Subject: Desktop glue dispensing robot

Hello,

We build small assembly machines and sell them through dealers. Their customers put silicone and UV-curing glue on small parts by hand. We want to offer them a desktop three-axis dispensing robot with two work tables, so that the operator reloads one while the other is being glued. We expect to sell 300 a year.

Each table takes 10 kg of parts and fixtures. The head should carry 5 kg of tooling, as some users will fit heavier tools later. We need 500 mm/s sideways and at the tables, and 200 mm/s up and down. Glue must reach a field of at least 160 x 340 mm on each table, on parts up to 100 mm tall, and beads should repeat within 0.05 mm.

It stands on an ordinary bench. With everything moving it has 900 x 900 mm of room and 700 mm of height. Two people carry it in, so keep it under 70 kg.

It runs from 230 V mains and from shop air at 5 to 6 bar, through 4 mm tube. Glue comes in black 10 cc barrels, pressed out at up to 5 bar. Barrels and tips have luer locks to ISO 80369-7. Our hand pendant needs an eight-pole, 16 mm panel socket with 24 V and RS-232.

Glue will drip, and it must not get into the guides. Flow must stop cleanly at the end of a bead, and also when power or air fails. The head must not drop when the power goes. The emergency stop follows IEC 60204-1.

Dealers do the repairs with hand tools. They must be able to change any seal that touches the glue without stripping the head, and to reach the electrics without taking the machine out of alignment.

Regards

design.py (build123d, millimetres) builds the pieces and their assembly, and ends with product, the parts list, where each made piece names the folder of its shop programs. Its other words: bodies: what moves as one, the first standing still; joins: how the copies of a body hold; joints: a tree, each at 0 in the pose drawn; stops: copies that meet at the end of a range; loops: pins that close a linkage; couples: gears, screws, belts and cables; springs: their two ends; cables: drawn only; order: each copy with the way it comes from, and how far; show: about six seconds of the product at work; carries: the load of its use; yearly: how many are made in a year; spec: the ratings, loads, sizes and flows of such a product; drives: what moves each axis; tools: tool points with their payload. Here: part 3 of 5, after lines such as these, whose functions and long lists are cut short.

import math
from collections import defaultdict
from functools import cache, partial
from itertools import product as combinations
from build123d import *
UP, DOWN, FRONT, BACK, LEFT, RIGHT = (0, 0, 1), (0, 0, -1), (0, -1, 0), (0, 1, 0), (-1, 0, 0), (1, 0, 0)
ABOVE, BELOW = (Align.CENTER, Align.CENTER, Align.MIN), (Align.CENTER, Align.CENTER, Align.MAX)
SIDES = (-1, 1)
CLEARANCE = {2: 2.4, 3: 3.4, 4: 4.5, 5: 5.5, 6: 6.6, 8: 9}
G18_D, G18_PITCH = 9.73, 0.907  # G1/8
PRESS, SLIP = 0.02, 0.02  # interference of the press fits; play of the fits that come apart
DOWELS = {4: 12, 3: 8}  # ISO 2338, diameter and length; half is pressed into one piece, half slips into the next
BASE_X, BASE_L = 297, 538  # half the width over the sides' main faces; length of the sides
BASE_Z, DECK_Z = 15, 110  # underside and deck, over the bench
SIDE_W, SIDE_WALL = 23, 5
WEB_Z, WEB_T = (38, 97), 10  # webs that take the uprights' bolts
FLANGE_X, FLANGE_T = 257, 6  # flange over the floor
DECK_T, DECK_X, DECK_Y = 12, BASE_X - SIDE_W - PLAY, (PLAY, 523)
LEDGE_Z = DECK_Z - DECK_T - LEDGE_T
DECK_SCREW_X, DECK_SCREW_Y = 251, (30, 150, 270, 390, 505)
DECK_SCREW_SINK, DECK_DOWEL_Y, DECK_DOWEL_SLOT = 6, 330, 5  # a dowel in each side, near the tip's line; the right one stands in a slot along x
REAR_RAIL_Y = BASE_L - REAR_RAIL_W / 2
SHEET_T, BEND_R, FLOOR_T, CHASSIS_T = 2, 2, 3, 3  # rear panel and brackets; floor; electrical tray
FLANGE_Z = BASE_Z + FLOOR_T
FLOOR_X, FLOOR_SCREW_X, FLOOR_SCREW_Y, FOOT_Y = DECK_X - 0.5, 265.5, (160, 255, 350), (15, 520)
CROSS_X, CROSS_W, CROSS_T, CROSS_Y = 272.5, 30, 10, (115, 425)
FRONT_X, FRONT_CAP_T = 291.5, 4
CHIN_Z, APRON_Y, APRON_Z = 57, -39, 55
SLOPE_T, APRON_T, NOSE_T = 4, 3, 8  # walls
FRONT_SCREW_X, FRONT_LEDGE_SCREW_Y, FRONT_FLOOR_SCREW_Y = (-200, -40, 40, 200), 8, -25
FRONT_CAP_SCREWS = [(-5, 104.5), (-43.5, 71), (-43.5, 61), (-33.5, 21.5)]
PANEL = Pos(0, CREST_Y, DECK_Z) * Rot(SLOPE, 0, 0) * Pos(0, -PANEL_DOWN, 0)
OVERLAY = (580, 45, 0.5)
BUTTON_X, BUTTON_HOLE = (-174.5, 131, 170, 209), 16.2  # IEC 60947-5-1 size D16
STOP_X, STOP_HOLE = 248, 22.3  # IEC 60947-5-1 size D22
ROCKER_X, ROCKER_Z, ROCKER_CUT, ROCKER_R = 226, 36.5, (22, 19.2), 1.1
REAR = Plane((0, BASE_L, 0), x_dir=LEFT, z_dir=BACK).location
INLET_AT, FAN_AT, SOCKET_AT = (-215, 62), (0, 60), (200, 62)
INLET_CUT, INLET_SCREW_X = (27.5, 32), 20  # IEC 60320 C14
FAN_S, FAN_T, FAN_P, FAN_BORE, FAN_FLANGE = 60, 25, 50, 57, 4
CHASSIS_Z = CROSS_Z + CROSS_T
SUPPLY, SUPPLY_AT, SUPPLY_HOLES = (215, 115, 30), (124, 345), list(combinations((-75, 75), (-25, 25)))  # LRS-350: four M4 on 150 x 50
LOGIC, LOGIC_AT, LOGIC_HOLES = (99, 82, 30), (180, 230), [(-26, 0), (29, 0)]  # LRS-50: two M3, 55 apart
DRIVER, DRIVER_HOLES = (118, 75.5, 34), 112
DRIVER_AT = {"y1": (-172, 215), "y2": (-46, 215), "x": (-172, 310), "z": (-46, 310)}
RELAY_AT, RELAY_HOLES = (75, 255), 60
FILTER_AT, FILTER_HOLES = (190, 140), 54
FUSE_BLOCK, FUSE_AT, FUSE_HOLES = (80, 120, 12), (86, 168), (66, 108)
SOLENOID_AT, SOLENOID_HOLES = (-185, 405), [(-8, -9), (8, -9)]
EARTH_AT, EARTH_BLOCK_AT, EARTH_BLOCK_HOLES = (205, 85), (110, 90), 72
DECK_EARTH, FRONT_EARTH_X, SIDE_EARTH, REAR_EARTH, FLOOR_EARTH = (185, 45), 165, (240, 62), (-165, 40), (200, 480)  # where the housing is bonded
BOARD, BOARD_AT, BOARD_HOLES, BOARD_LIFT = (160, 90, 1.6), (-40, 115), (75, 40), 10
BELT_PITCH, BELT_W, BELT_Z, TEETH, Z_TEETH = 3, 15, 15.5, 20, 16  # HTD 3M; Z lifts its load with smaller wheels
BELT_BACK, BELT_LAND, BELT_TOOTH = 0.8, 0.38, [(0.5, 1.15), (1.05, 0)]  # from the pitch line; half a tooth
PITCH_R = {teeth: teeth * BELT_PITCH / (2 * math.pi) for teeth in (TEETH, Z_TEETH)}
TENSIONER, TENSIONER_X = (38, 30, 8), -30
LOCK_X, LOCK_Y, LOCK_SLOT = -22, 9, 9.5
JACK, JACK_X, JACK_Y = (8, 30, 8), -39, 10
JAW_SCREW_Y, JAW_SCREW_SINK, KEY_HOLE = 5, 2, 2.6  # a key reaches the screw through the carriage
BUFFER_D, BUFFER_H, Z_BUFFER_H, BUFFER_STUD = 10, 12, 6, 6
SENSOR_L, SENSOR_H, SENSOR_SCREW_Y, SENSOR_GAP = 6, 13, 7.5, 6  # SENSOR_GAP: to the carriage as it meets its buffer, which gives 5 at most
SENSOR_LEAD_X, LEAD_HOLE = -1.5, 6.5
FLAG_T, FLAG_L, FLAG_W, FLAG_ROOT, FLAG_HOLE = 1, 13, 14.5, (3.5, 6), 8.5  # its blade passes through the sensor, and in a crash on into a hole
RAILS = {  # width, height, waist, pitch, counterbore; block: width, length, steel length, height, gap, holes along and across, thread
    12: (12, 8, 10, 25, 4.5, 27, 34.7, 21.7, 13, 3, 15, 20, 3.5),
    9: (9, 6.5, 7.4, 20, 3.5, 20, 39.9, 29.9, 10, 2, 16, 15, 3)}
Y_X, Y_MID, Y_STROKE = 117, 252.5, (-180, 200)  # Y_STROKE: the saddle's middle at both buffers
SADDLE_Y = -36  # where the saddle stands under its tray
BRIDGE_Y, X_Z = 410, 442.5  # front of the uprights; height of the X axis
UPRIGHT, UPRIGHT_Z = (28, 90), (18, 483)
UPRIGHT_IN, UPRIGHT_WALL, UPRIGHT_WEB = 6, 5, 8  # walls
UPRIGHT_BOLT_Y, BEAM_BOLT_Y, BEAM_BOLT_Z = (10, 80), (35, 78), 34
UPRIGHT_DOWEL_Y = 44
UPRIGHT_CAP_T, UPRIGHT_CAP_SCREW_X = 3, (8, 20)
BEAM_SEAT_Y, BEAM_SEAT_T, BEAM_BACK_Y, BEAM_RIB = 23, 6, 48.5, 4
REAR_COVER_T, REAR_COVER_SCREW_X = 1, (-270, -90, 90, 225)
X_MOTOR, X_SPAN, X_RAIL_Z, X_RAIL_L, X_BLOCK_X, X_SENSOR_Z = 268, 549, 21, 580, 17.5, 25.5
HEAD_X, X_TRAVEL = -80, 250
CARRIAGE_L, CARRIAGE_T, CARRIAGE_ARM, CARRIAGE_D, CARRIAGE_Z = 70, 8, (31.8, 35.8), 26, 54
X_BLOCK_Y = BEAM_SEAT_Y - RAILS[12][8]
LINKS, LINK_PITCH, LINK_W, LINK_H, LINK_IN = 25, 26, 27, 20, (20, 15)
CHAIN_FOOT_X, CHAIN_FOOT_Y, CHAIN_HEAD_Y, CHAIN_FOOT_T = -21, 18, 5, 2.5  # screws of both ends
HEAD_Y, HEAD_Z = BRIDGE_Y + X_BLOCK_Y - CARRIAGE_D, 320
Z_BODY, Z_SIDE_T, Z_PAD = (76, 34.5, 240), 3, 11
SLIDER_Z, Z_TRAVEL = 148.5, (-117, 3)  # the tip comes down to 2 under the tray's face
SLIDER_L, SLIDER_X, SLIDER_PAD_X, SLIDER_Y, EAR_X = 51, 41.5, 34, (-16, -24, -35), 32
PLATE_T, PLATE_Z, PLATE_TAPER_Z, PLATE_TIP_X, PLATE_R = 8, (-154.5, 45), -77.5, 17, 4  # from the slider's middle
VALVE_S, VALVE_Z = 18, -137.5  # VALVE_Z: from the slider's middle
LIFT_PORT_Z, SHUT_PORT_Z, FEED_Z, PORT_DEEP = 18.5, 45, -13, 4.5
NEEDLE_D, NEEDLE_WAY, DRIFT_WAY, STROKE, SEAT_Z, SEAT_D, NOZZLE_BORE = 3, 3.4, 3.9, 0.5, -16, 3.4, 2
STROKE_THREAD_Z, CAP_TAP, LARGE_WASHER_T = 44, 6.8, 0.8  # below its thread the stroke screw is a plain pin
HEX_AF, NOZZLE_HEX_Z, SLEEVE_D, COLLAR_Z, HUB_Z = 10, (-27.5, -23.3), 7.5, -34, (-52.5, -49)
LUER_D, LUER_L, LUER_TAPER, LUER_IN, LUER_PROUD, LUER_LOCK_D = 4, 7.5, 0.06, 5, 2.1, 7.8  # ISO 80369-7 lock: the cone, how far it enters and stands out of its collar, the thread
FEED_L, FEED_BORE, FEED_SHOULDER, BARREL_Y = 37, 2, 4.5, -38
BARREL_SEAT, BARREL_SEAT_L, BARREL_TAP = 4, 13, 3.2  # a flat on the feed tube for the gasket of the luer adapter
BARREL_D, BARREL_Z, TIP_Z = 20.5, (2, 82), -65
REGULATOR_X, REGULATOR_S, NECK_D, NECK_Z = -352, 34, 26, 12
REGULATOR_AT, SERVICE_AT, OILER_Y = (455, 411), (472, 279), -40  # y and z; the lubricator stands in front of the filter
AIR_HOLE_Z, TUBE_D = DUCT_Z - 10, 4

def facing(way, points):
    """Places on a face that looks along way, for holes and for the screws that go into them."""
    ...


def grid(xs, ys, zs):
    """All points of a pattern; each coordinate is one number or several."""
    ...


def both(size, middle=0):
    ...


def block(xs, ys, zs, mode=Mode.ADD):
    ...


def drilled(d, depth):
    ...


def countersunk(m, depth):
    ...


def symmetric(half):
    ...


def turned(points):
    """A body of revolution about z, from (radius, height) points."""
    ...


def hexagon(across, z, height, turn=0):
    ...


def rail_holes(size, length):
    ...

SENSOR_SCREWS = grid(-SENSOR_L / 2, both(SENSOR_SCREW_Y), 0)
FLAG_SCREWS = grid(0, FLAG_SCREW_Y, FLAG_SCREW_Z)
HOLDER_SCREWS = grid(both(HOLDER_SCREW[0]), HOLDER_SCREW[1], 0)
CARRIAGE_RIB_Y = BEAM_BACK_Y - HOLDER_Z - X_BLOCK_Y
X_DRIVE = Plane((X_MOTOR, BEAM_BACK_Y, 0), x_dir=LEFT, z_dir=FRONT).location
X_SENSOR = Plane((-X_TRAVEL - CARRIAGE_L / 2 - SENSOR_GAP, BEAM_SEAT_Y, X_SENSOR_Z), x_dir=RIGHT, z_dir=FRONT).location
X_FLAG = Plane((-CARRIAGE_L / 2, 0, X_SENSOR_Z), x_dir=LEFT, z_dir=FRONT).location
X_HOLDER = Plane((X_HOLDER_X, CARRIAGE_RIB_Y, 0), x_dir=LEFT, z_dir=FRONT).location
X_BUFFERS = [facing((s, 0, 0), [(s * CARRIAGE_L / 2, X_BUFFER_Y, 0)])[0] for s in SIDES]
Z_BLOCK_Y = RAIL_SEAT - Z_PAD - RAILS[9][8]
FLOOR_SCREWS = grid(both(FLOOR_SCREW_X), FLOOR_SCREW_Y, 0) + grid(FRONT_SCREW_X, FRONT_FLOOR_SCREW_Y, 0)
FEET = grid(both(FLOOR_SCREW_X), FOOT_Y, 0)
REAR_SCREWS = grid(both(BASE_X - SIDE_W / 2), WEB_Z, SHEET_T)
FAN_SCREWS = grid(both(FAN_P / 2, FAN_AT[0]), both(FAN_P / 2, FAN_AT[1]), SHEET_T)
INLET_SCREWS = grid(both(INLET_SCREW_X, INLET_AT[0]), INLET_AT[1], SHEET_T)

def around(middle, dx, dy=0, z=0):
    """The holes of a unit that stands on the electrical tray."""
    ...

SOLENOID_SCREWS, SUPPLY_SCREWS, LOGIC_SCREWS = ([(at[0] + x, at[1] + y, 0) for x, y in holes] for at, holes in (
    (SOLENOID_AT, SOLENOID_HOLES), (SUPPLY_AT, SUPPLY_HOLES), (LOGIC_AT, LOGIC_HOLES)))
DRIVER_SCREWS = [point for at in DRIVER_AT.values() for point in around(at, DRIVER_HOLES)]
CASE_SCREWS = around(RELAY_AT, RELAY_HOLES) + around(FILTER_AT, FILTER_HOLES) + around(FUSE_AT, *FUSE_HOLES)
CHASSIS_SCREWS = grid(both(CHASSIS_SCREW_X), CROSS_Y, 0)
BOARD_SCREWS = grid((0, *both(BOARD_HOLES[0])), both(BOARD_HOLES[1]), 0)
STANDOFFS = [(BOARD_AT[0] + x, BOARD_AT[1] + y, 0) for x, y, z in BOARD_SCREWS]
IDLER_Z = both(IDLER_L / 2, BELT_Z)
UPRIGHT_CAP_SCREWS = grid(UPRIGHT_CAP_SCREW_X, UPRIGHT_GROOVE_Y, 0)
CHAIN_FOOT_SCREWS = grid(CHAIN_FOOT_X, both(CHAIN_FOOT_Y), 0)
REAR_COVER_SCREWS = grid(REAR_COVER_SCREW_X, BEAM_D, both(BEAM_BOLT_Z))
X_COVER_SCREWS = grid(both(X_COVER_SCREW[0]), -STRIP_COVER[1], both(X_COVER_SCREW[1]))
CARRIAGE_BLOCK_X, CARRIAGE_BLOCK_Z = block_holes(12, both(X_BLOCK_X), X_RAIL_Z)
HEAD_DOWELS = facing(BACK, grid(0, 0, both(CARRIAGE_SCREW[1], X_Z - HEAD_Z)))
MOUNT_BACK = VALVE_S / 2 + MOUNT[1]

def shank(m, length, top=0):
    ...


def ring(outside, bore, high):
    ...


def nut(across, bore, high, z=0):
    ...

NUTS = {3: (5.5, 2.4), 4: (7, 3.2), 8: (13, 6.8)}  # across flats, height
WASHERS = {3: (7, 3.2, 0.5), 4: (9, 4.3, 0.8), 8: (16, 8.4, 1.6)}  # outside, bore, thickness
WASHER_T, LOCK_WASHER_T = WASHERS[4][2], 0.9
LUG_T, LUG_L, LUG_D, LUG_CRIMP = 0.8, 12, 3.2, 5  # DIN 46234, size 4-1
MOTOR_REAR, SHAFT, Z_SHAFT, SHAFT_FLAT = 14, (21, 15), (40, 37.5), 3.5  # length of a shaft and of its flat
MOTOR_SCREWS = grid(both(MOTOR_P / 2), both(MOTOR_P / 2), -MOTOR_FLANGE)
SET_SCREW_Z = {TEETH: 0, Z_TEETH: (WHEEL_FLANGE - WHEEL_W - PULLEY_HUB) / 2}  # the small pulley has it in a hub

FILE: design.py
@cache
def make_belt(span, teeth):
    def along(s, out):
        """The point s along the loop from the top of the pulley, and out from the pitch line."""
        half, r = span + teeth * BELT_PITCH / 2, PITCH_R[teeth] + out
        lap, s = divmod(s, half)
        turn = max(0, s - span) / PITCH_R[teeth]
        x, y = min(s, span) + r * math.sin(turn), r * math.cos(turn)
        return (span - x, -y) if lap else (x, y)

    tooth = [(-u, depth) for u, depth in reversed(BELT_TOOTH)] + BELT_TOOTH
    inside = [along((k + 0.5) * BELT_PITCH + u, -BELT_LAND - depth) for k in range(2 * span // BELT_PITCH + teeth) for u, depth in tooth]
    with BuildPart() as belt:
        with BuildSketch():
            SlotCenterPoint((span / 2, 0), (span, 0), 2 * (PITCH_R[teeth] + BELT_BACK))
            Polygon(*inside, align=None, mode=Mode.SUBTRACT)
        extrude(amount=BELT_W / 2, both=True)
    return belt.part


@cache
def make_buffer(high):
    r = BUFFER_D / 2
    return turned([(0, 1), (r, 1), (r, high - 0.5), (r - 0.5, high), (0, high)])


@cache
def make_buffer_stud():
    return turned([*shank(4, BUFFER_STUD), (BUFFER_D / 2, 0), (BUFFER_D / 2, 1), (0, 1)])


SENSOR_EAR = 3


@cache
def make_home_sensor():
    with BuildPart() as sensor:
        block((-SENSOR_L, 0), both(SENSOR_SCREW_Y + 3), (0, SENSOR_EAR))
        block((-SENSOR_L, 0), both(4.5), (0, SENSOR_H))
        block((-SENSOR_L, 0), both(2), (5, SENSOR_H), Mode.SUBTRACT)  # the beam crosses this slot, which is open at both ends
        with Locations(facing(DOWN, SENSOR_SCREWS)):
            drilled(CLEARANCE[3], SENSOR_EAR)
    return sensor.part


LINK_PART, LINK_PIN = 11.5, 5  # where inner and outer cheeks meet


def cheeks(x0, x1, y0, y1, pivot=None):
    """A pair of side plates, round at the pivot."""
    for s in SIDES:
        block((x0, x1), (s * y0, s * y1), both(LINK_H / 2))
        if pivot is not None:
            with Locations(facing(BACK, [(pivot, s * (y0 + y1) / 2, 0)])):
                Cylinder(LINK_H / 2, y1 - y0)


def pivot_pins():
    with Locations(facing(BACK, grid(0, both((LINK_PART - 0.5 + LINK_W / 2) / 2), 0))):
        Cylinder(LINK_PIN / 2, LINK_W / 2 - LINK_PART + 0.5)
    for s in SIDES:
        with Locations(facing((0, s, 0), [(0, s * LINK_W / 2, 0)])):
            drilled(2, 2)


def pivot_holes(x):
    with Locations(facing(BACK, [(x, LINK_W / 2, 0)])):
        drilled(LINK_PIN + 0.3, LINK_W)


@cache
def make_chain_link():
    bar = (LINK_H / 2 + 0.5, LINK_PITCH - LINK_H / 2 - 0.5)
    with BuildPart() as link:
        block(bar, both(LINK_W / 2), both(LINK_H / 2))
        block(bar, both(LINK_IN[0] / 2), both(LINK_IN[1] / 2), Mode.SUBTRACT)
        cheeks(0, bar[0], LINK_IN[0] / 2, LINK_PART - 0.1, 0)
        cheeks(bar[1], LINK_PITCH, LINK_PART + 0.1, LINK_W / 2, LINK_PITCH)
        pivot_pins()
        pivot_holes(LINK_PITCH)
    return link.part


CHAIN_END_L = 31


def make_chain_foot():
    with BuildPart() as end:
        cheeks(-CHAIN_END_L, 0, LINK_PART + 0.1, LINK_W / 2, 0)
        with BuildSketch(Plane.XZ):  # the cheeks taper toward their ends
            Polygon((-CHAIN_END_L, 0), (-LINK_H / 2, LINK_H / 2), (-CHAIN_END_L, LINK_H / 2), align=None)
        extrude(amount=LINK_W / 2, both=True, mode=Mode.SUBTRACT)
        block((-CHAIN_END_L, 3 - CHAIN_END_L), both(LINK_W / 2), (-LINK_H / 2, CHAIN_FOOT_T - LINK_H / 2))
        for s in SIDES:
            block(both(6, CHAIN_FOOT_X), (s * LINK_W / 2, s * (CHAIN_FOOT_Y + 4.5)), (-LINK_H / 2, CHAIN_FOOT_T - LINK_H / 2))
        pivot_holes(0)
        with Locations(facing(DOWN, [(x, y, -LINK_H / 2) for x, y, z in CHAIN_FOOT_SCREWS])):
            drilled(CLEARANCE[3], CHAIN_FOOT_T)
    return end.part


CHAIN_HEAD_SCREWS = grid(CHAIN_FOOT_X, both(CHAIN_HEAD_Y), CHAIN_FOOT_T - LINK_H / 2)


def make_chain_head():
    root = -LINK_H / 2 - 0.5
    with BuildPart() as end:
        cheeks(-CHAIN_END_L, root, LINK_IN[0] / 2, LINK_W / 2)
        cheeks(root, 0, LINK_IN[0] / 2, LINK_PART - 0.1, 0)
        block((-CHAIN_END_L, root), both(LINK_W / 2), (-LINK_H / 2, CHAIN_FOOT_T - LINK_H / 2))
        pivot_pins()
        with Locations(CHAIN_HEAD_SCREWS):
            countersunk(3, CHAIN_FOOT_T)
    return end.part


# ================================================================ Bought controls and electrics
PANEL_T = SLOPE_T + OVERLAY[2]
BUTTON_DEEP, STOP_DEEP, ROCKER_DEEP = 33, 47, 20


@cache
def make_button_body():
    with BuildPart() as body:
        add(turned([(0, -26), (7, -26), (7, -15), (8, -15), (8, 0), (9, 0), (9, 1.2), (8.2, 2), (6.1, 2), (6.1, -3.1), (0, -3.1)]))
        with Locations(grid((-4, 0, 4), 0, -26)):
            Box(0.5, 2.8, BUTTON_DEEP - 26, align=BELOW)
    return body.part


@cache
def make_button():
    with BuildPart() as button:
        with Locations((0, 0, -0.5)):
            Cylinder(6, 2.8, align=ABOVE)
        fillet(button.edges().sort_by(Axis.Z)[-1], 0.25)
    return button.part


@cache
def make_button_nut():
    return nut(18, 16.08, 3, -5)


def make_stop_body():
    return turned([(0, -13), (11, -13), (11, 0), (18.5, 0), (18.5, 1), (14, 3), (13, 6), (9.2, 6), (9.2, -0.5), (0, -0.5)])


def make_stop_head():
    with BuildPart() as head:
        add(turned([(0, 4.5), (9, 4.5), (9, 13), (15, 13), (15, 25), (0, 25)]))
        fillet(head.edges().group_by(Axis.Z)[-1], 3)
        with BuildSketch(Plane.XY.offset(25)):  # arrows: twist to release
            for turn in (0, 120, 240):
                SlotArc(CenterArc((0, 0), 7.5, turn, 70), 1)
        extrude(amount=-0.4, mode=Mode.SUBTRACT)
    return head.part


def make_stop_nut():
    with BuildPart() as part:
        with Locations((0, 0, -PANEL_T)):
            Cylinder(14.5, 6, align=BELOW)
            drilled(22, 6)
            with PolarLocations(14.5, 12):
                drilled(2.9, 6)
    return part.part


STOP_TERMINALS = grid(both(5), both(14), -STOP_DEEP)


def make_stop_contacts():
    with BuildPart() as contacts:
        block(both(14.75), both(14.75), (-19, -13))
        fillet(contacts.edges().filter_by(Axis.Z), 2)
        for s in SIDES:
            block((s * 0.15, s * 9.85), both(19), (-STOP_DEEP, -19))
        with Locations(facing(DOWN, STOP_TERMINALS)):
            drilled(6.5, 1)
    return contacts.part


ROCKER_TABS = grid((0, 7), both(5.5), -ROCKER_DEEP)


def make_rocker_housing():
    long, wide = ROCKER_CUT
    with BuildPart() as housing:
        with BuildSketch():
            RectangleRounded(24, 21, 1)
        extrude(amount=2)
        with BuildSketch():
            RectangleRounded(long - 0.3, wide - 0.3, 1)
        extrude(amount=-12.5)
        with BuildSketch(Plane.XZ):  # snaps behind the panel
            Polygon(*symmetric([(long / 2 + 0.5, -APRON_T), (long / 2 - 0.2, -9)]), align=None)
        extrude(amount=4, both=True)
        block(both(long / 2 - 1.1), both(wide / 2 - 0.85), (-5, 2), Mode.SUBTRACT)
        with Locations(facing(BACK, [(0, 0, 1)])):
            Cylinder(0.65, wide - 0.8, mode=Mode.SUBTRACT)
        with Locations(ROCKER_TABS):
            Box(0.8, 4.8, ROCKER_DEEP - 12.5, align=ABOVE)
    return housing.part


def make_rocker():
    """About its pivot."""
    r, wide = ROCKER_CUT[0] / 2 - 1.3, ROCKER_CUT[1]
    with BuildPart() as rocker:
        with BuildSketch(Plane.XZ):
            Circle(r)
            Polygon((0, 1.3), (r, 3), (r, -2), (-r, -2), (-r, 3), align=None, mode=Mode.INTERSECT)
        extrude(amount=wide / 2 - 1, both=True)
        with Locations(Rot(90, 0, 0)):
            Cylinder(0.6, wide - 0.9)
    return rocker.part


INLET_T, INLET_TABS = 3, [(-7, 3, -32), (7, 3, -32), (0, 7, -32)]


def make_inlet():
    with BuildPart() as inlet:
        with BuildSketch():
            RectangleRounded(31, 36, 2)
            with Locations(grid(both(INLET_SCREW_X), 0, 0)):
                Circle(5)
            make_hull()
        extrude(amount=INLET_T)
        with BuildSketch():
            RectangleRounded(INLET_CUT[0] - 0.4, INLET_CUT[1] - 0.4, 2.3)
        extrude(amount=-24)
        with BuildSketch(Plane.XY.offset(INLET_T)):
            Polygon(*symmetric([(12.3, -3.3), (12.3, 8.3), (7.3, 13.3)]), align=None)
        extrude(amount=-16.5, mode=Mode.SUBTRACT)
        with Locations([(x, y, -14) for x, y, z in INLET_TABS]):
            Box(2, 4, 15.5, align=ABOVE)
        with Locations(INLET_TABS):
            Box(0.8, 4.8, 8, align=ABOVE)
        with Locations(grid(both(INLET_SCREW_X), 0, INLET_T)):
            countersunk(3, INLET_T)
        with BuildSketch(Plane.XY.offset(INLET_T)):  # fuse drawer
            with Locations((0, -10.2)):
                Rectangle(24, 8)
                Rectangle(23, 7, mode=Mode.SUBTRACT)
        extrude(amount=-1.5, mode=Mode.SUBTRACT)
    return inlet.part


FAN_HUB = 31


def make_fan_frame():
    with BuildPart() as frame:
        with BuildSketch(Plane.XY, Plane.XY.offset(FAN_T - FAN_FLANGE)):
            RectangleRounded(FAN_S, FAN_S, 4.2)
        extrude(amount=FAN_FLANGE)
        Cylinder(FAN_S / 2 - 0.2, FAN_T, align=ABOVE)
        Cylinder(FAN_BORE / 2, FAN_T, align=ABOVE, mode=Mode.SUBTRACT)
        Cylinder(FAN_HUB / 2, 3, align=ABOVE)
        with PolarLocations((FAN_HUB + FAN_BORE) / 4, 3, -90):
            Box((FAN_BORE - FAN_HUB) / 2 + 1.5, 3.8, 3, align=ABOVE)
        with Locations(grid(both(FAN_P / 2), both(FAN_P / 2), FAN_T)):
            drilled(4.3, FAN_T)
    return frame.part


def make_fan_rotor():
    middle, high = 14, 21
    with BuildPart() as rotor:
        with Locations((0, 0, middle)):
            with PolarLocations(21, 7):
                Box(14, 1, 22, rotation=(45, 0, 0))
            Cylinder(FAN_BORE / 2 - 0.8, high, mode=Mode.INTERSECT)
            Cylinder(FAN_HUB / 2, high + 0.2)
    return rotor.part


SOCKET_PINS = [(0, 0, -12)] + [(3.8 * math.cos(k * math.tau / 7), 3.8 * math.sin(k * math.tau / 7), -12) for k in range(7)]


def make_socket_shell():
    return turned([(6.6, -7.5), (8, -7.5), (8, -2.5), (9.5, -2.5), (9.5, 0), (8, 0), (8, 11.1), (7.6, 11.5), (6.6, 11.5)])


def make_socket_insert():
    with BuildPart() as insert:
        with Locations((0, 0, 1)):
            Cylinder(6.6, 8.5, align=BELOW)
        with Locations(SOCKET_PINS):
            Cylinder(0.5, 21.5, align=ABOVE)
    return insert.part


def make_socket_nut():
    return nut(18, 16, 2, SHEET_T)


SUPPLY_STEP = (17, 5)


def supply_terminals(size, count):
    """L, N and earth, then minus and plus."""
    return [(size[0] / 2 - 8.5, 3 - size[1] / 2 + (k + 0.5) * 9.5, size[2] - 10.5) for k in range(count)]


def make_supply(size, holes, m):
    long, wide, high = size
    with BuildPart() as supply:
        block((-long / 2, long / 2 - SUPPLY_STEP[0]), both(wide / 2), (0, high))
        block(both(long / 2), both(wide / 2), (0, SUPPLY_STEP[1]))
        with Locations((-SUPPLY_STEP[0] / 2, 0, high)):
            with GridLocations(16, 0, long // 20, 1):  # vents
                Box(5, wide - 20, 2, align=BELOW, mode=Mode.SUBTRACT)
        with Locations(facing(DOWN, [(x, y, 0) for x, y in holes])):
            drilled(m, m + 0.5)
    return supply.part


def make_supply_terminals(size, count):
    terminals = supply_terminals(size, count)
    with BuildPart() as barrier:
        block((size[0] / 2 - SUPPLY_STEP[0], size[0] / 2 - 2), (terminals[0][1] - 5.5, terminals[-1][1] + 5.5), (SUPPLY_STEP[1], terminals[0][2] - 2.5))
        with Locations(terminals):
            Cylinder(3.3, 2.5, align=BELOW)
    return barrier.part


EAR_T = 3
DRIVER_PLUG = {"signal": (-32, -31, 22), "power": (6, -31, 22), "motor": (30, -31, 22)}


@cache
def make_driver():
    long, wide, high = DRIVER
    with BuildPart() as driver:
        block(both(long / 2), (12 - wide / 2, wide / 2), (0, EAR_T))
        block(both(long / 2 - 9), (12 - wide / 2, wide / 2), (0, high))
        with Locations((0, wide / 2, high)):
            with GridLocations(8, 0, 12, 1):  # fins
                Box(5, 24, high - 6, align=BELOW, mode=Mode.SUBTRACT)
        with BuildSketch():  # slots, open at the ends
            with Locations(grid(both(long / 2), 0, 0)):
                SlotCenterToCenter(long - DRIVER_HOLES, CLEARANCE[4])
        extrude(amount=EAR_T, mode=Mode.SUBTRACT)
    return driver.part


@cache
def make_driver_plugs():
    with BuildPart() as plugs:
        block(both(46), (-DRIVER[1] / 2, 12 - DRIVER[1] / 2), (8, DRIVER_PLUG["motor"][2]))
        block((-18, -2), (-DRIVER[1] / 2, 10 - DRIVER[1] / 2), (8, DRIVER_PLUG["motor"][2]), Mode.SUBTRACT)
    return plugs.part


@cache
def make_cable_bush(length):
    """It is pushed into its hole from +z."""
    return turned([(2.25, -length), (LEAD_HOLE / 2 - 0.3, -length), (LEAD_HOLE / 2 + PRESS, 0.5 - length), (LEAD_HOLE / 2 + PRESS, 0), (4.25, 0), (4.25, 1), (2.75, 1), (2.25, 0.5)])


def flanged_case(size, holes, tabs):
    with BuildPart() as case:
        Box(*size, align=ABOVE)
        fillet(case.edges().filter_by(Axis.Z), 2)
        with BuildSketch():
            SlotCenterToCenter(holes, 12)
        extrude(amount=EAR_T)
        with Locations(tabs):
            Box(0.8, 6.3, 9, align=BELOW)
        with Locations(around((0, 0), holes, z=EAR_T)):
            drilled(CLEARANCE[3], EAR_T)
    return case.part


RELAY_TABS, FILTER_TABS = grid((-18, 0, 18), both(9), 39), grid(both(15), (-10, 10), 37) + [(15, 0, 37)]


def make_relay():
    return flanged_case((50, 34, 31), RELAY_HOLES, RELAY_TABS)


def make_mains_filter():
    return flanged_case((44, 35, 29), FILTER_HOLES, FILTER_TABS)


FUSE_SCREW_Z, FUSE_ROWS = FUSE_BLOCK[2] + 3, (8, 22, 36)
FUSE_WAYS, MINUS_WAYS = (grid(both(FUSE_HOLES[0] / 2), [s * y for y in FUSE_ROWS], FUSE_SCREW_Z) for s in (1, -1))
MINUS_STUD, PLUS_STUD = grid(0, both(50), FUSE_SCREW_Z + 8)

def make_fuse_block():
    with BuildPart() as holder:
        Box(*FUSE_BLOCK, align=ABOVE)
        fillet(holder.edges().filter_by(Axis.Z), 4)
        with Locations(around((0, 0), *FUSE_HOLES, FUSE_BLOCK[2])):
            drilled(8, FUSE_BLOCK[2] - EAR_T)
            drilled(CLEARANCE[3], FUSE_BLOCK[2])
        with Locations(FUSE_WAYS, MINUS_WAYS):
            Cylinder(3.5, FUSE_SCREW_Z - FUSE_BLOCK[2], align=BELOW)
        with Locations(MINUS_STUD, PLUS_STUD):
            Cylinder(2.5, PLUS_STUD[2] - FUSE_BLOCK[2], align=BELOW)
        with Locations(grid(both(15), FUSE_ROWS, FUSE_BLOCK[2])):  # the blade fuses
            Box(19, 5, 12, align=ABOVE)
    return holder.part


EARTH_BLOCK, EARTH_WAYS = (80, 7, 9), grid([6 * (k - 4.5) for k in range(10)], 0, 3.5)


def make_earth_block():
    with BuildPart() as terminal:
        Box(*EARTH_BLOCK, align=ABOVE)
        with Locations(grid([x for x, y, z in EARTH_WAYS], 0, EARTH_BLOCK[2])):  # a screw over each way
            Cylinder(2.5, 3, align=ABOVE)
        with Locations(facing(BACK, EARTH_WAYS)):
            Cylinder(2, EARTH_BLOCK[1], mode=Mode.SUBTRACT)
        with Locations(around((0, 0), EARTH_BLOCK_HOLES, z=EARTH_BLOCK[2])):
            drilled(CLEARANCE[3], EARTH_BLOCK[2])
    return terminal.part


# ================================================================ Bought air and glue parts
SOLENOID_W = 18
SOLENOID_PORTS = facing(BACK, grid(both(9.5), 13.5, SOLENOID_W / 2)) + facing(FRONT, [(0, -13.5, SOLENOID_W / 2)])
EXHAUSTS = facing(FRONT, grid(both(16), -13.5, SOLENOID_W / 2))
SOLENOID_GLAND = (76, 27.5, SOLENOID_W / 2)


def make_solenoid_body():
    with BuildPart() as body:
        Box(60, 27, SOLENOID_W, align=ABOVE)
        fillet(body.edges().filter_by(Axis.X), 1)
        with Locations([(x, y, SOLENOID_W) for x, y in SOLENOID_HOLES]):
            drilled(3.3, SOLENOID_W)
        with Locations(SOLENOID_PORTS, EXHAUSTS):
            drilled(G18_D, 8)
    return body.part


def make_solenoid_ends():
    with BuildPart() as ends:
        for xs in ((-35, -30), (30, 42)):
            block(xs, both(13), (0.3, SOLENOID_W - 0.3))
        fillet(ends.edges().filter_by(Axis.X), 1)
        with Locations(facing(BACK, [(36, 13, SOLENOID_W / 2)])):  # switches the valve by hand
            Cylinder(3.2, 4, mode=Mode.SUBTRACT)
            Cylinder(2.5, 4)
    return ends.part


def make_solenoid_coil():
    with BuildPart() as coil_:
        block((42, 68), (-13.5, 12.5), (0.2, SOLENOID_W - 0.2))
        block((43, 68), (12.5, 38.5), (1, SOLENOID_W - 1))
        with Locations(facing(RIGHT, [SOLENOID_GLAND])):
            Cylinder(6.5, 8, align=BELOW)
            drilled(7, 12)
        with Locations(facing(RIGHT, [(68, -0.5, SOLENOID_W / 2)])):
            Cylinder(6.1, 4, align=ABOVE)
    return coil_.part


FITTING_H, ELBOW_REACH = 16.7, 18.5
ELBOWS = {"M5": (5, 4, 8, 4, 12), "G1/8": (G18_D, 6, 13, 5, 13)}  # thread, its length, hexagon, its height, height of the tube


@cache
def make_fitting():
    with BuildPart() as fitting:
        add(turned([(1.5, -6), (G18_D / 2, -6), (G18_D / 2, 0), (4.9, 0), (4.9, 14.5), (3, 14.5), (3, 15.6), (4, 15.6), (4, FITTING_H), (2.1, FITTING_H), (2.1, 1.7), (1.5, 1.7)]))
        add(nut(13, 9, 5))
    return fitting.part


@cache
def make_silencer():
    with BuildPart() as silencer:
        add(turned([(0, -6), (G18_D / 2, -6), (G18_D / 2, 4), (3.5, 16), (0, 16)]))
        add(hexagon(12, 0, 4))
    return silencer.part


@cache
def make_elbow_stud(thread):
    d, long, across, high, tube = ELBOWS[thread]
    with BuildPart() as stud:
        add(hexagon(across, 0, high))
        Cylinder(d / 2, long, align=BELOW)
        Cylinder(2.25, high + 4, align=ABOVE)
        Cylinder(1.25, 4 * tube, mode=Mode.SUBTRACT)
    return stud.part


@cache
def make_elbow_body(thread):
    high, tube = ELBOWS[thread][3:]
    with BuildPart() as body:
        with Locations((0, 0, high)):
            Cylinder(5.25, tube - high + 5.25, align=ABOVE)
        fillet(body.edges().group_by(Axis.Z)[-1], 1.5)
        with Locations(facing(RIGHT, [(ELBOW_REACH, 0, tube)])):
            Cylinder(4, 1.1, align=BELOW)  # release collar
            Cylinder(3, 2.2, align=BELOW)
            with Locations((0, 0, -2.2)):
                Cylinder(5, ELBOW_REACH - 2.2, align=BELOW)
            drilled(TUBE_D + 0.2, 15)
            drilled(2.5, ELBOW_REACH)
        with Locations(facing(DOWN, [(0, 0, high)])):
            drilled(4.6, 4.1)
            drilled(2.4, tube - high + 1)
    return body.part


R_HALF, RING_H = REGULATOR_S / 2, 6
REGULATOR_PORTS = facing(FRONT, [(0, -R_HALF, 0)]) + facing(BACK, [(0, R_HALF, 0)])
SERVICE_PORTS = facing(FRONT, [(0, OILER_Y - R_HALF, 0)]) + facing(BACK, [(0, R_HALF, 0)])
GAUGE_PORT = facing(LEFT, [(-R_HALF, 0, 0)])[0]
BOWL_Z = -22


def regulator_body():
    with BuildPart() as body:
        block(both(R_HALF), both(R_HALF), (-NECK_Z, NECK_Z))
        fillet(body.edges().filter_by(Axis.Z), 6)
        Cylinder(NECK_D / 2, NECK_Z + SHEET_T + RING_H + 1, align=ABOVE)
        with BuildSketch():  # the knob
            Circle(12)
            with PolarLocations(12.6, 10):
                Circle(1.6, mode=Mode.SUBTRACT)
        extrude(amount=44)
        Cylinder(R_HALF - 2, -BOWL_Z, align=BELOW)
        with Locations(GAUGE_PORT):
            drilled(G18_D, 9)
    return body.part


def make_regulator():
    with BuildPart() as body:
        add(regulator_body())
        with Locations(REGULATOR_PORTS):
            drilled(G18_D, 8)
    return body.part


def make_air_unit():
    """Filter-regulator and lubricator, joined by their coupling."""
    with BuildPart() as unit:
        add(regulator_body())
        with Locations((0, OILER_Y, 0)):
            with BuildSketch(Plane.XY.offset(-NECK_Z)):
                with Locations((0, OILER_Y)):
                    RectangleRounded(REGULATOR_S, REGULATOR_S, 8)
        extrude(amount=2 * NECK_Z - 2)
        with Locations((0, OILER_Y, 0)):
            Cylinder(R_HALF - 2, -BOWL_Z, align=BELOW)
        block(both(10), (OILER_Y, 0), both(9))
        with Locations(SERVICE_PORTS, GAUGE_PORT):
            drilled(G18_D, 9)
    return unit.part


@cache
def make_bowl():
    with BuildPart() as bowl:
        add(turned([(0, -46), (3, -46), (3, -40), (9, -37), (12.5, -30), (13.5, 0), (11.5, 0), (10.6, -29), (8, -35), (0, -37)]))
    return bowl.part


def make_sight_dome():
    return turned([(0, 0), (7.5, 0), (7.5, 4), (6, 5), (5.5, 17), (0, 17)])


def make_drip_knob():
    return turned([(0, 17), (4.5, 17), (4.5, 25), (4, 26), (0, 26)])


@cache
def make_regulator_ring():
    with BuildPart() as part:
        add(ring(NECK_D + 6, NECK_D, RING_H))
        with PolarLocations(NECK_D / 2 + 3.4, 16):
            Cylinder(1, RING_H, align=ABOVE, mode=Mode.SUBTRACT)
    return part.part


GAUGE_H = 26


def make_gauge_case(d):
    r = d / 2 - 0.5
    return turned([(0, -8), (G18_D / 2, -8), (G18_D / 2, 0), (7, 0), (7, 6), (r - 2, 6), (r, 8), (r, GAUGE_H - 5), (0, GAUGE_H - 5)])


def make_gauge_bezel(d):
    r = d / 2
    return turned([(r - 0.5, GAUGE_H - 7), (r, GAUGE_H - 7), (r, GAUGE_H - 1), (r - 1, GAUGE_H), (r - 2.5, GAUGE_H), (r - 2.5, GAUGE_H - 5), (r - 0.5, GAUGE_H - 5)])


def make_gauge_dial(d):
    with BuildPart() as dial:
        with BuildSketch(Plane.XY.offset(GAUGE_H - 5)):
            Circle(d / 2 - 2.6)
            with PolarLocations(0.35 * d, 11, -45, 270, endpoint=True):
                Rectangle(0.06 * d, 0.5, mode=Mode.SUBTRACT)
        extrude(amount=0.5)
        with BuildSketch(Plane.XY.offset(GAUGE_H - 4.5)):  # pointer
            Polygon((-1, -0.13 * d), (1, -0.13 * d), (0, 0.3 * d), align=None)
        extrude(amount=0.6)
    return dial.part


BRANCH_X, BRANCH_Z = 5.5, (-17, 15)


def make_y_connector():
    with BuildPart() as branch:
        with BuildSketch(Plane.XY.offset(-5)):
            SlotCenterToCenter(2 * BRANCH_X, 10)
        extrude(amount=7)
        for ends in (facing(UP, grid(both(BRANCH_X), 0, BRANCH_Z[1])), facing(DOWN, [(0, 0, BRANCH_Z[0])])):
            with Locations(ends):
                Cylinder(4.5, 1.2, align=BELOW)
                Cylinder(3, 2.5, align=BELOW)
                with Locations((0, 0, -2.5)):
                    Cylinder(4.9, 12, align=BELOW)
                drilled(TUBE_D + 0.2, 11)
    return branch.part


HAND_VALVE_L = 20


def make_hand_valve():
    """The air passes along x; the knob points along z."""
    with BuildPart() as valve:
        block(both(8), both(5), (-6, 9))
        with Locations(facing(LEFT, [(-HAND_VALVE_L, 0, 0)]), facing(RIGHT, [(HAND_VALVE_L, 0, 0)])):
            Cylinder(4.5, 1.2, align=BELOW)
            Cylinder(3, 2.5, align=BELOW)
            with Locations((0, 0, -2.5)):
                Cylinder(4.8, 10, align=BELOW)
            drilled(TUBE_D + 0.2, 12)
        Cylinder(4.5, 13, align=ABOVE)
        block(both(5.5), both(2.5), (13, 22))
        with Locations(facing(BACK, grid(both(5), 5, 5.5))):
            drilled(3.2, 10)
    return valve.part


ADAPTER_H, LUER_STUD = 8, 3
BARREL_FOOT = FEED_Z + BARREL_SEAT
SEAL_NUT_H, PLUG_STUD = 3, 3.5


def make_seal_nut():
    return nut(8, 5, SEAL_NUT_H)


def make_port_plug():
    with BuildPart() as stopper:
        add(hexagon(7, 0, 3))
        Cylinder(2.5, PLUG_STUD, align=BELOW)
    return stopper.part


def luer_r(up):
    """The cone's radius, so far from its tip."""
    return (LUER_D + LUER_TAPER * up) / 2


def male_luer(tip, bore):
    """From the bore round the cone, which points down, to the inside of the collar's rim."""
    return [(bore / 2, tip), (luer_r(0), tip), (luer_r(LUER_L), tip + LUER_L), (LUER_LOCK_D / 2, tip + LUER_L), (LUER_LOCK_D / 2, tip + LUER_PROUD)]


def female_luer(mouth):
    return [(LUER_LOCK_D / 2, mouth), (luer_r(LUER_IN), mouth), (luer_r(LUER_IN - LUER_L), mouth - LUER_L)]


def make_luer_adapter():
    with BuildPart() as adapter:
        add(turned([(1.25, -LUER_STUD), (2.5, -LUER_STUD), (2.5, 0), (3, 0), (3, 2), (LUER_LOCK_D / 2, 2), *female_luer(ADAPTER_H), (1.25, ADAPTER_H - LUER_L)]))
        add(nut(8, 5, 2))
    return adapter.part


LUER_END = COLLAR_Z - LUER_PROUD


def make_luer_lock():
    foot = NOZZLE_HEX_Z[0]
    return turned([*male_luer(LUER_END, NOZZLE_BORE), (4.7, COLLAR_Z), (5, COLLAR_Z + 0.3), (5, foot), (2.5, foot), (2.5, foot + LUER_STUD), (NOZZLE_BORE / 2, foot + LUER_STUD)])


BARREL_TIP = BARREL_FOOT + ADAPTER_H - LUER_IN


def make_barrel():
    r, (low, high) = BARREL_D / 2, BARREL_Z
    with BuildPart() as barrel:
        add(turned([*male_luer(BARREL_TIP, 2.4), (5.5, BARREL_TIP + LUER_PROUD), (5.5, low - 1), (r, low + 3), (r, high), (r - 1.5, high), (r - 1.5, low + 4.5), (1.2, low + 1)]))
        with BuildSketch(Plane.XY.offset(high)):  # finger flange
            SlotOverall(32, BARREL_D + 1)
            Circle(r - 1.5, mode=Mode.SUBTRACT)
        extrude(amount=-2)
    return barrel.part


ADAPTER_TOP = 25


def make_barrel_adapter():
    """From the barrel's rim; its hooks twist under the flange."""
    with BuildPart() as adapter:
        with BuildSketch():
            SlotOverall(38, 17)
        extrude(amount=4)
        add(turned([(0, -9), (BARREL_D / 2 - 1.5, -9), (BARREL_D / 2 - 1.5, 0), (11, 0), (11, 4), (7, 8), (3.5, 9), (3.5, 16), (4.8, 17), (4.8, ADAPTER_TOP - 1), (4, ADAPTER_TOP), (0, ADAPTER_TOP)]))
        for s in SIDES:
            block((s * 16.2, s * 18.5), both(4.5), (-4, 2))
            block((s * 12.5, s * 18.5), both(4.5), (-4, -2))
        with Locations((0, 0, ADAPTER_TOP)):
            drilled(TUBE_D + 0.2, 10)
            drilled(2.5, ADAPTER_TOP + 9)
    return adapter.part


HUB_MOUTH = LUER_END + LUER_IN


def make_tip_hub():
    nose, shoulder = HUB_Z
    return turned([(0.4, nose), (1.2, nose), (1.5, shoulder), (3, shoulder), (3.6, COLLAR_Z), (LUER_LOCK_D / 2, COLLAR_Z), *female_luer(HUB_MOUTH), (1.5, shoulder + 3), (0.4, shoulder + 1)])


def make_tip_cannula():
    return turned([(0.25, TIP_Z), (0.4, TIP_Z), (0.4, HUB_Z[1] + 1), (0.25, HUB_Z[1] + 1)])


# ================================================================ Where every copy stands, in the order of assembly
PLACES, BODIES, ORDER, JOINS = defaultdict(list), defaultdict(list), [], []
BODIES["frame"] = []


def copy_of(piece, place, body="frame"):
    PLACES[piece].append(place)
    name = f"{piece}-{len(PLACES[piece])}"
    BODIES[body].append(name)
    return name


def way_of(place, way=UP):
    return [round(v, 4) + 0 for v in (place * Pos(way)).position - place.position]


def point_of(place, point=(0, 0, 0)):
    return [round(v, 3) + 0 for v in (place * Pos(point)).position]


def within(frame, places):
    return [frame * (place if isinstance(place, Location) else Pos(place)) for place in places]


def step(steps, names, place, way, travel):
    steps.append({"put": names, "from": way_of(place, way), "travel": travel})
    return names


def fit(steps, piece, place, way=UP, travel=30, body="frame"):
    """One piece, or the pieces of one bought unit; way counts in its own frame."""
    names = step(steps, [copy_of(name, place, body) for name in ([piece] if isinstance(piece, str) else piece)], place, way, travel)
    return names[0]


def fit_all(steps, piece, frame, places, travel=30, body="frame", way=UP):
    """Copies that don't touch each other, each from its own way."""
    by_way = defaultdict(list)
    for place in within(frame, places):
        by_way[tuple(way_of(place, way))].append(copy_of(piece, place, body))
    steps += [{"put": names, "from": list(towards), "travel": travel} for towards, names in by_way.items()]
    return [name for names in by_way.values() for name in names]


def screws(steps, kind, frame, places, body="frame", sunk=0):
    """sunk: how far below the places the heads bear."""
    length = int(kind.split("x")[-1])
    return fit_all(steps, kind, frame, [place * Pos(0, 0, -sunk) for place in within(Pos(), places)], length + sunk + 2, body)


def aside(steps, name):
    """The steps of a group that is built on the bench first."""
    steps.append({"group": name, "steps": []})
    return steps[-1]["steps"]


def guides(steps, piece, size, length, frame, rails, blocks, bed, carriage):
    for rail in within(frame, rails):
        fit(steps, f"{piece} rail", rail, body=bed)
        screws(steps, "Cap screw M3x10" if size == 12 else "Cap screw M3x8", rail, grid(rail_holes(size, length), 0, RAILS[size][1]), bed, RAILS[size][4])
        for x in blocks:
            fit(steps, f"{piece} block", rail * Pos(x, 0, 0), LEFT, length / 2 + x + 25, carriage)


def dowels(steps, d, frame, places, host, body="frame"):
    pins = fit_all(steps, f"Dowel {d}x{DOWELS[d]}", frame, [place * Pos(0, 0, -DOWELS[d] / 2) for place in within(Pos(), places)], DOWELS[d], body)
    JOINS.extend([pin, host, "press"] for pin in pins)


def belt_drive(steps, axis, drive, span, holder, bed, carriage, leads=90):
    """Motor, idler, belt and clamp of one axis. Z has a motor with a long shaft and wheels of its own."""
    def own(piece):
        return f"Z {piece}" if axis == "z" else piece.capitalize()

    rotor, idler, teeth = f"{axis} rotor", f"{axis} idler", Z_TEETH if axis == "z" else TEETH
    motor, pulley, axle = drive * Rot(0, 0, leads), drive * Pos(0, 0, BELT_Z), drive * Pos(span, 0, 0)
    bench = aside(steps, f"{axis} motor")
    names = {part: copy_of(own(f"motor {part}"), motor, bed) for part in ("caps", "stator", "plug")}
    names["shaft"] = copy_of(own("motor shaft"), drive, rotor)
    bench.append({"put": list(names.values())})
    names["pulley"] = fit(bench, own("pulley"), pulley, travel=45, body=rotor)
    screws(bench, "Set screw M3x4", pulley, facing(BACK, [(0, SHAFT_FLAT + 4, SET_SCREW_Z[teeth])]), rotor)
    step(steps, [f"@{axis} motor"], drive, DOWN, 45)
    screws(steps, "Cap screw M4x10", motor, facing(DOWN, MOTOR_SCREWS), bed)

    bench = aside(steps, f"{axis} tensioner")
    plate, pin = fit(bench, "Tensioner", axle, body=bed), fit(bench, "Idler axle", axle, travel=10, body=bed)
    JOINS.append([pin, plate, "press"])
    screws(bench, "Button screw M4x6", axle, facing(DOWN, [(0, 0, -TENSIONER[2])]), bed)
    names["idler"] = copy_of(own("idler"), axle * Pos(0, 0, BELT_Z), idler)
    step(bench, [names["idler"], copy_of(own("idler rings"), axle * Pos(0, 0, IDLER_Z[0]), bed)], axle, UP, 22)
    fit(bench, "Washer M3", axle * Pos(0, 0, IDLER_Z[1]), travel=5, body=bed)
    screws(bench, "Button screw M3x6", axle, [(0, 0, IDLER_Z[1] + WASHERS[3][2])], bed)
    step(steps, [f"@{axis} tensioner"], axle, DOWN, 30)
    locks = facing(DOWN, grid(LOCK_X, both(LOCK_Y), -TENSIONER[2]))
    fit_all(steps, "Washer M4", axle, locks, 5, bed)
    screws(steps, "Cap screw M4x16", axle, [place * Pos(0, 0, WASHER_T) for place in locks], bed)
    if axis != "z":
        jack = axle * Pos(JACK_X, 0, 0)
        fit(steps, "Jack block", jack, DOWN, 10, bed)
        screws(steps, "Cap screw M3x14", jack, facing(DOWN, grid(0, both(JACK_Y), -JACK[2])), bed)
        screws(steps, "Set screw M4x16", axle, facing(LEFT, [(TENSIONER_X - 16, 0, -JACK[2] / 2)]), bed)

    # The belt is slipped over both wheels and set to 45 N a strand; on Z to 25 N, since head and payload hang on the motor's shaft too.
    names["belt"] = copy_of(f"{axis[0].upper()} belt", pulley, bed)
    steps.append({"put": [names["belt"]], "in_place": "wound"})
    names["jaw"] = fit(steps, "Belt jaw", holder, travel=20, body=carriage)
    fit(steps, "Belt holder", holder, travel=20, body=carriage)
    screws(steps, "Button screw M3x10", holder, [(0, JAW_SCREW_Y, 0)], carriage, JAW_SCREW_SINK)  # 0.3 N m
    DRIVES[axis] = {**names, "motor": motor, "frame": drive, "axle": axle, "bed": bed, "teeth": teeth}


def home_sensor(steps, axis, place, bed):
    DRIVES[axis]["sensor"] = place
    fit(steps, "Home sensor", place, body=bed)
    screws(steps, "Cap screw M3x8", place * Pos(0, 0, SENSOR_EAR), SENSOR_SCREWS, bed)


def buffer(steps, axis, place, meets, body):
    """The stops of an axis: first the low end of its range, then the high one."""
    piece = "Z buffer" if axis == "z" else "Buffer"
    DRIVES[axis].setdefault("stops", []).append([meets, fit(steps, (piece, f"{piece} stud"), place, travel=8, body=body)])


def bush(steps, place, host, piece="Cable bush", body="frame"):
    JOINS.append([fit(steps, piece, place, travel=9, body=body), host, "press"])  # it holds by sprung ribs on its shank


def bond(steps, place, towards, sheet=0):
    """An earth lug on bare metal. In sheet its screw comes through from outside and takes a nut."""
    lug = Plane(place.position, x_dir=towards, z_dir=way_of(place)).location
    top = lug * Pos(0, 0, LUG_T + LOCK_WASHER_T)
    if sheet:
        screws(steps, "Button screw M4x10", lug, facing(DOWN, [(0, 0, -sheet)]))
    fit(steps, "Earth lug", lug, travel=10)
    fit(steps, "Lock washer", lug * Pos(0, 0, LUG_T), travel=10)
    fit(steps, "Nut M4" if sheet else "Button screw M4x6", top, travel=10)
    return lug


def carriage_with_flag(steps, axis, piece, frame, flag, way, body, buffers=()):
    bench = aside(steps, f"{axis} carriage")
    DRIVES[axis]["carriage"] = fit(bench, piece, frame, body=body)
    for place, meets in buffers:
        buffer(bench, axis, frame * place, meets, body)
    fit(bench, "Home flag", frame * flag, RIGHT, 10, body)
    screws(bench, "Button screw M3x5", frame * flag * Pos(FLAG_T, 0, 0), facing(RIGHT, FLAG_SCREWS), body)
    step(steps, [f"@{axis} carriage"], frame, way, 40)


# Threadlocker goes on every screw of the drives, carriages and head. Of two rails, the second is screwed tight once the carriage runs freely.
DRIVES, BONDS = {}, {}
WORLD, DECK, CHASSIS = Pos(), Pos(0, 0, DECK_Z), Pos(0, 0, CHASSIS_Z + CHASSIS_T)
UNITS = {"y1": Pos(-Y_X, Y_MID, DECK_Z), "y2": Pos(Y_X, Y_MID, DECK_Z)}
SADDLES = {axis: unit * Pos(0, SADDLE_Y, 0) for axis, unit in UNITS.items()}
BEAM = Pos(0, BRIDGE_Y, X_Z)
CARRIAGE = BEAM * Pos(HEAD_X, X_BLOCK_Y, 0)
HEAD = Pos(HEAD_X, HEAD_Y, HEAD_Z)
HEAD_TOP = HEAD * Pos(0, 0, Z_BODY[2])
SLIDER = HEAD * Pos(0, Z_BLOCK_Y, SLIDER_Z)
PLATE = SLIDER * Pos(0, SLIDER_Y[2], 0)
VALVE = PLATE * Pos(0, -PLATE_T - MOUNT_BACK, VALVE_Z)
BARREL = VALVE * Pos(0, BARREL_Y, 0)

# ---- The sides, tied by the cross members and the rear rail
fit(ORDER, "Side right", Pos(BASE_X, 0, 0))
fit_all(ORDER, "Cross member", WORLD, grid(0, CROSS_Y, CHASSIS_Z), 40, way=LEFT)
fit(ORDER, "Side left", Pos(-BASE_X, 0, 0), LEFT, 40)
screws(ORDER, "Sunk screw M5x16", WORLD, facing(DOWN, grid(both(FLOOR_SCREW_X), CROSS_Y, FLANGE_Z)))
fit(ORDER, "Rear rail", Pos(0, REAR_RAIL_Y, DECK_Z - DECK_T), BACK, 20)
screws(ORDER, "Cap screw M4x12", WORLD, facing(DOWN, grid(both(DECK_SCREW_X), REAR_RAIL_Y, LEDGE_Z)))
for s, hand in zip(SIDES, ("left", "right")):
    BONDS[hand] = bond(ORDER, facing((-s, 0, 0), [(s * (BASE_X - SIDE_W), *SIDE_EARTH)])[0], FRONT)
    dowels(ORDER, 4, WORLD, facing((s, 0, 0), grid(s * BASE_X, BRIDGE_Y + UPRIGHT_DOWEL_Y, WEB_Z)), f"Side {hand}-1")
    dowels(ORDER, 4, WORLD, [(s * DECK_SCREW_X, DECK_DOWEL_Y, DECK_Z - DECK_T)], f"Side {hand}-1")

# ---- The front with its controls
FACE = PANEL * Pos(0, 0, OVERLAY[2])
BUTTONS, STOP = within(FACE, grid(BUTTON_X, 0, 0)), FACE * Pos(STOP_X, 0, 0) * Rot(0, 0, 90)
ROCKER = Pos(ROCKER_X, APRON_Y, ROCKER_Z) * Rot(90, 0, 0)
ROCKER_PIVOT = ROCKER * Pos(0, 0, 1) * Rot(0, 10, 0)
bench = aside(ORDER, "front")
fit(bench, "Front", WORLD)
JOINS.append([fit(bench, "Overlay", PANEL, travel=5), "Front-1", "glue"])
for k, place in enumerate(BUTTONS, 1):
    step(bench, [copy_of("Button body", place), copy_of("Button", place, f"button {k}")], place, UP, 40)
    fit(bench, "Button nut", place * Pos(0, 0, 2 - PANEL_T), DOWN)
step(bench, [copy_of("Stop body", STOP), copy_of("Stop head", STOP, "stop")], STOP, UP, 20)
fit(bench, "Stop nut", STOP, DOWN, 12)
fit(bench, "Stop contacts", STOP, DOWN, 10)
step(bench, [copy_of("Rocker housing", ROCKER), copy_of("Rocker", ROCKER_PIVOT, "rocker")], ROCKER, UP, 25)
JOINS.append(["Rocker housing-1", "Front-1", "snap"])
for s, hand in zip(SIDES, ("left", "right")):
    fit(bench, f"Front cap {hand}", Pos(s * FRONT_X, 0, 0), (s, 0, 0), 10)
    screws(bench, "Sunk screw M3x10", WORLD, facing((s, 0, 0), [(s * (FRONT_X + FRONT_CAP_T), y, z) for y, z in FRONT_CAP_SCREWS]))
BONDS["front"] = bond(bench, facing(DOWN, [(FRONT_EARTH_X, FRONT_LEDGE_SCREW_Y, LEDGE_Z)])[0], LEFT)
step(ORDER, ["@front"], WORLD, FRONT, 40)

# ---- Floor and feet
FLOOR = Pos(0, 0, BASE_Z)
bench = aside(ORDER, "floor")
fit(bench, "Floor", FLOOR)
BONDS["floor"] = bond(bench, FLOOR * Pos(*FLOOR_EARTH, FLOOR_T), FRONT, FLOOR_T)
step(ORDER, ["@floor"], WORLD, DOWN, 15)
screws(ORDER, "Button screw M4x8", FLOOR, facing(DOWN, FLOOR_SCREWS))
for place in within(FLOOR, FEET):
    fit(ORDER, ("Foot", "Foot stud"), place, DOWN, 22)
    seat = place * Pos(0, 0, FLOOR_T + FLANGE_T)
    fit(ORDER, "Washer M8", seat, travel=15)
    fit(ORDER, "Nut M8", seat * Pos(0, 0, WASHERS[8][2]), travel=15)

# ---- The electrical tray is lowered into the open base and wired there; every terminal and socket looks up
SUPPLY_PLACE, LOGIC_PLACE, RELAY_PLACE, FILTER_PLACE, FUSE_PLACE, SOLENOID_PLACE = within(CHASSIS, (SUPPLY_AT, LOGIC_AT, RELAY_AT, FILTER_AT, FUSE_AT, SOLENOID_AT))
BOARD_PLACE, EARTH_PLACE = CHASSIS * Pos(*BOARD_AT, BOARD_LIFT), CHASSIS * Pos(EARTH_BLOCK_AT)
bench = aside(ORDER, "electrics")
fit(bench, "Electrical tray", CHASSIS)
fit(bench, ("Motor supply", "Motor supply terminals"), SUPPLY_PLACE)
screws(bench, "Button screw M4x6", CHASSIS * Pos(0, 0, -CHASSIS_T), facing(DOWN, SUPPLY_SCREWS))
fit(bench, ("Logic supply", "Logic supply terminals"), LOGIC_PLACE)
screws(bench, "Button screw M3x6", CHASSIS * Pos(0, 0, -CHASSIS_T), facing(DOWN, LOGIC_SCREWS))
for place in within(CHASSIS, DRIVER_AT.values()):
    fit(bench, ("Stepper driver", "Driver plugs"), place)
fit(bench, "Stop relay", RELAY_PLACE)
fit(bench, "Mains filter", FILTER_PLACE)
fit(bench, "Fuse block", FUSE_PLACE)
fit_all(bench, "Large washer", CHASSIS * Pos(0, 0, EAR_T), DRIVER_SCREWS, 5)
screws(bench, "Button screw M3x8", CHASSIS * Pos(0, 0, EAR_T + LARGE_WASHER_T), DRIVER_SCREWS)
fit_all(bench, "Washer M3", CHASSIS * Pos(0, 0, EAR_T), CASE_SCREWS, 5)
screws(bench, "Button screw M3x6", CHASSIS * Pos(0, 0, EAR_T + WASHERS[3][2]), CASE_SCREWS)
fit(bench, "Earth block", EARTH_PLACE)
screws(bench, "Cap screw M3x12", EARTH_PLACE, around((0, 0), EARTH_BLOCK_HOLES, z=EARTH_BLOCK[2]))
valve_bench = aside(bench, "solenoid")
fit(valve_bench, ("Solenoid valve", "Solenoid ends", "Solenoid coil"), SOLENOID_PLACE)
fit_all(valve_bench, "Air fitting", SOLENOID_PLACE, SOLENOID_PORTS, 8)
fit_all(valve_bench, "Silencer", SOLENOID_PLACE, EXHAUSTS, 8)
step(bench, ["@solenoid"], WORLD, UP, 30)
screws(bench, "Cap screw M3x25", CHASSIS * Pos(0, 0, SOLENOID_W), SOLENOID_SCREWS)
STUD = CHASSIS * Pos(EARTH_AT)
LUGS = [STUD * Pos(0, 0, LOCK_WASHER_T + NUTS[4][1] + k * LUG_T) * Rot(0, 0, turn) for k, turn in enumerate((210, 165))]
fit(bench, "Earth stud", STUD * facing(DOWN, [(0, 0, -CHASSIS_T)])[0], travel=18)
for piece, place in (("Lock washer", STUD), ("Nut M4", STUD * Pos(0, 0, LOCK_WASHER_T)), *[("Earth lug", lug) for lug in LUGS],
                     ("Washer M4", LUGS[1] * Pos(0, 0, LUG_T)), ("Nut M4", LUGS[1] * Pos(0, 0, LUG_T + WASHER_T))):
    fit(bench, piece, place, travel=15)
fit_all(bench, "Standoff", CHASSIS, STANDOFFS, 8)
fit(bench, "Motion board", BOARD_PLACE)
screws(bench, "Button screw M3x6", BOARD_PLACE * Pos(0, 0, BOARD[2]), BOARD_SCREWS)
step(ORDER, ["@electrics"], WORLD, UP, 90)
screws(ORDER, "Button screw M4x10", CHASSIS, CHASSIS_SCREWS)

# ---- The rear panel
INLET, SOCKET, FAN = REAR * Pos(*INLET_AT, SHEET_T), REAR * Pos(SOCKET_AT), REAR * Pos(FAN_AT) * Rot(0, 180, 0)
bench = aside(ORDER, "rear panel")
fit(bench, "Rear panel", REAR)
fit(bench, "Mains inlet", INLET, travel=40)
screws(bench, "Sunk screw M3x8", REAR * Pos(0, 0, INLET_T), INLET_SCREWS)
fit_all(bench, "Nut M3", REAR * Pos(0, 0, -SHEET_T), facing(DOWN, INLET_SCREWS), 6)
BONDS["rear"] = bond(bench, REAR * facing(DOWN, [(*REAR_EARTH, 0)])[0], UP, SHEET_T)
fit(bench, ("Socket shell", "Socket insert"), SOCKET, DOWN, 15)
fit(bench, "Socket nut", SOCKET, travel=15)
fit(bench, ("Fan frame", "Fan rotor"), FAN, travel=10)
fit_all(bench, "Nut M4", FAN * Pos(0, 0, FAN_FLANGE), PolarLocations(FAN_P / math.sqrt(2), 4, 45).locations, 15, way=RIGHT)
screws(bench, "Button screw M4x10", REAR, FAN_SCREWS)
step(ORDER, ["@rear panel"], WORLD, BACK, 40)
screws(ORDER, "Button screw M4x10", REAR, REAR_SCREWS)


# ---- The bridge with the X axis
def upright(s, hand):
    fit(ORDER, f"Upright {hand}", Pos(s * BASE_X, BRIDGE_Y, 0), (s, 0, 0))
    screws(ORDER, "Cap screw M6x20", Pos(0, BRIDGE_Y, 0), facing((s, 0, 0), grid(s * (BASE_X + UPRIGHT[0]), UPRIGHT_BOLT_Y, WEB_Z)), sunk=UPRIGHT[0] - UPRIGHT_IN)


upright(-1, "left")
bench = aside(ORDER, "beam")
fit(bench, "Beam", BEAM)
belt_drive(bench, "x", BEAM * X_DRIVE, X_SPAN, CARRIAGE * X_HOLDER, "frame", "x")
guides(bench, "X", 12, X_RAIL_L, BEAM, [Pos(0, BEAM_SEAT_Y, z) * Rot(90, 0, 0) for z in both(X_RAIL_Z)], (HEAD_X + X_BLOCK_X, HEAD_X - X_BLOCK_X), "frame", "x")
carriage_with_flag(bench, "x", "X carriage", CARRIAGE, X_FLAG, FRONT, "x", zip(X_BUFFERS, ("Upright left-1", "Upright right-1")))
screws(bench, "Cap screw M3x8", CARRIAGE, facing(FRONT, grid(CARRIAGE_BLOCK_X, -CARRIAGE_T, CARRIAGE_BLOCK_Z)), "x", 3)
screws(bench, "Cap screw M3x20", CARRIAGE * X_HOLDER * Pos(0, 0, CARRIAGE_T + CARRIAGE_RIB_Y), HOLDER_SCREWS, "x", 3.5)
home_sensor(bench, "x", BEAM * X_SENSOR, "frame")
bush(bench, BEAM * X_SENSOR * facing(DOWN, [(SENSOR_LEAD_X, 0, BEAM_SEAT_Y - BEAM_BACK_Y)])[0], "Beam-1")
for s in SIDES:
    dowels(bench, 4, BEAM, facing((s, 0, 0), grid(s * BASE_X, UPRIGHT_DOWEL_Y, both(BEAM_BOLT_Z))), "Beam-1")
step(ORDER, ["@beam"], WORLD, RIGHT, 30)
upright(1, "right")
for s in SIDES:
    screws(ORDER, "Cap screw M5x16", BEAM, facing((s, 0, 0), grid(s * (BASE_X + UPRIGHT[0]), BEAM_BOLT_Y, both(BEAM_BOLT_Z))), sunk=UPRIGHT[0] - UPRIGHT_IN)
    cap = Pos(s * (BASE_X + UPRIGHT[0] / 2) - UPRIGHT[0] / 2, BRIDGE_Y, UPRIGHT_Z[1] + UPRIGHT_CAP_T)
    fit(ORDER, "Upright cap", cap, travel=10)
    screws(ORDER, "Sunk screw M3x8", cap, UPRIGHT_CAP_SCREWS)
fit(ORDER, "X cover", BEAM, FRONT)
screws(ORDER, "Sunk screw M3x8", BEAM, facing(FRONT, X_COVER_SCREWS))
fit(ORDER, "Beam rear cover", BEAM, BACK, 20)
screws(ORDER, "Button screw M3x5", BEAM * Pos(0, REAR_COVER_T, 0), facing(BACK, REAR_COVER_SCREWS))

# ---- The Z unit
bench = aside(ORDER, "head")
fit(bench, "Z body", HEAD, body="x")
dowels(bench, 4, HEAD, HEAD_DOWELS, "Z body-1", "x")
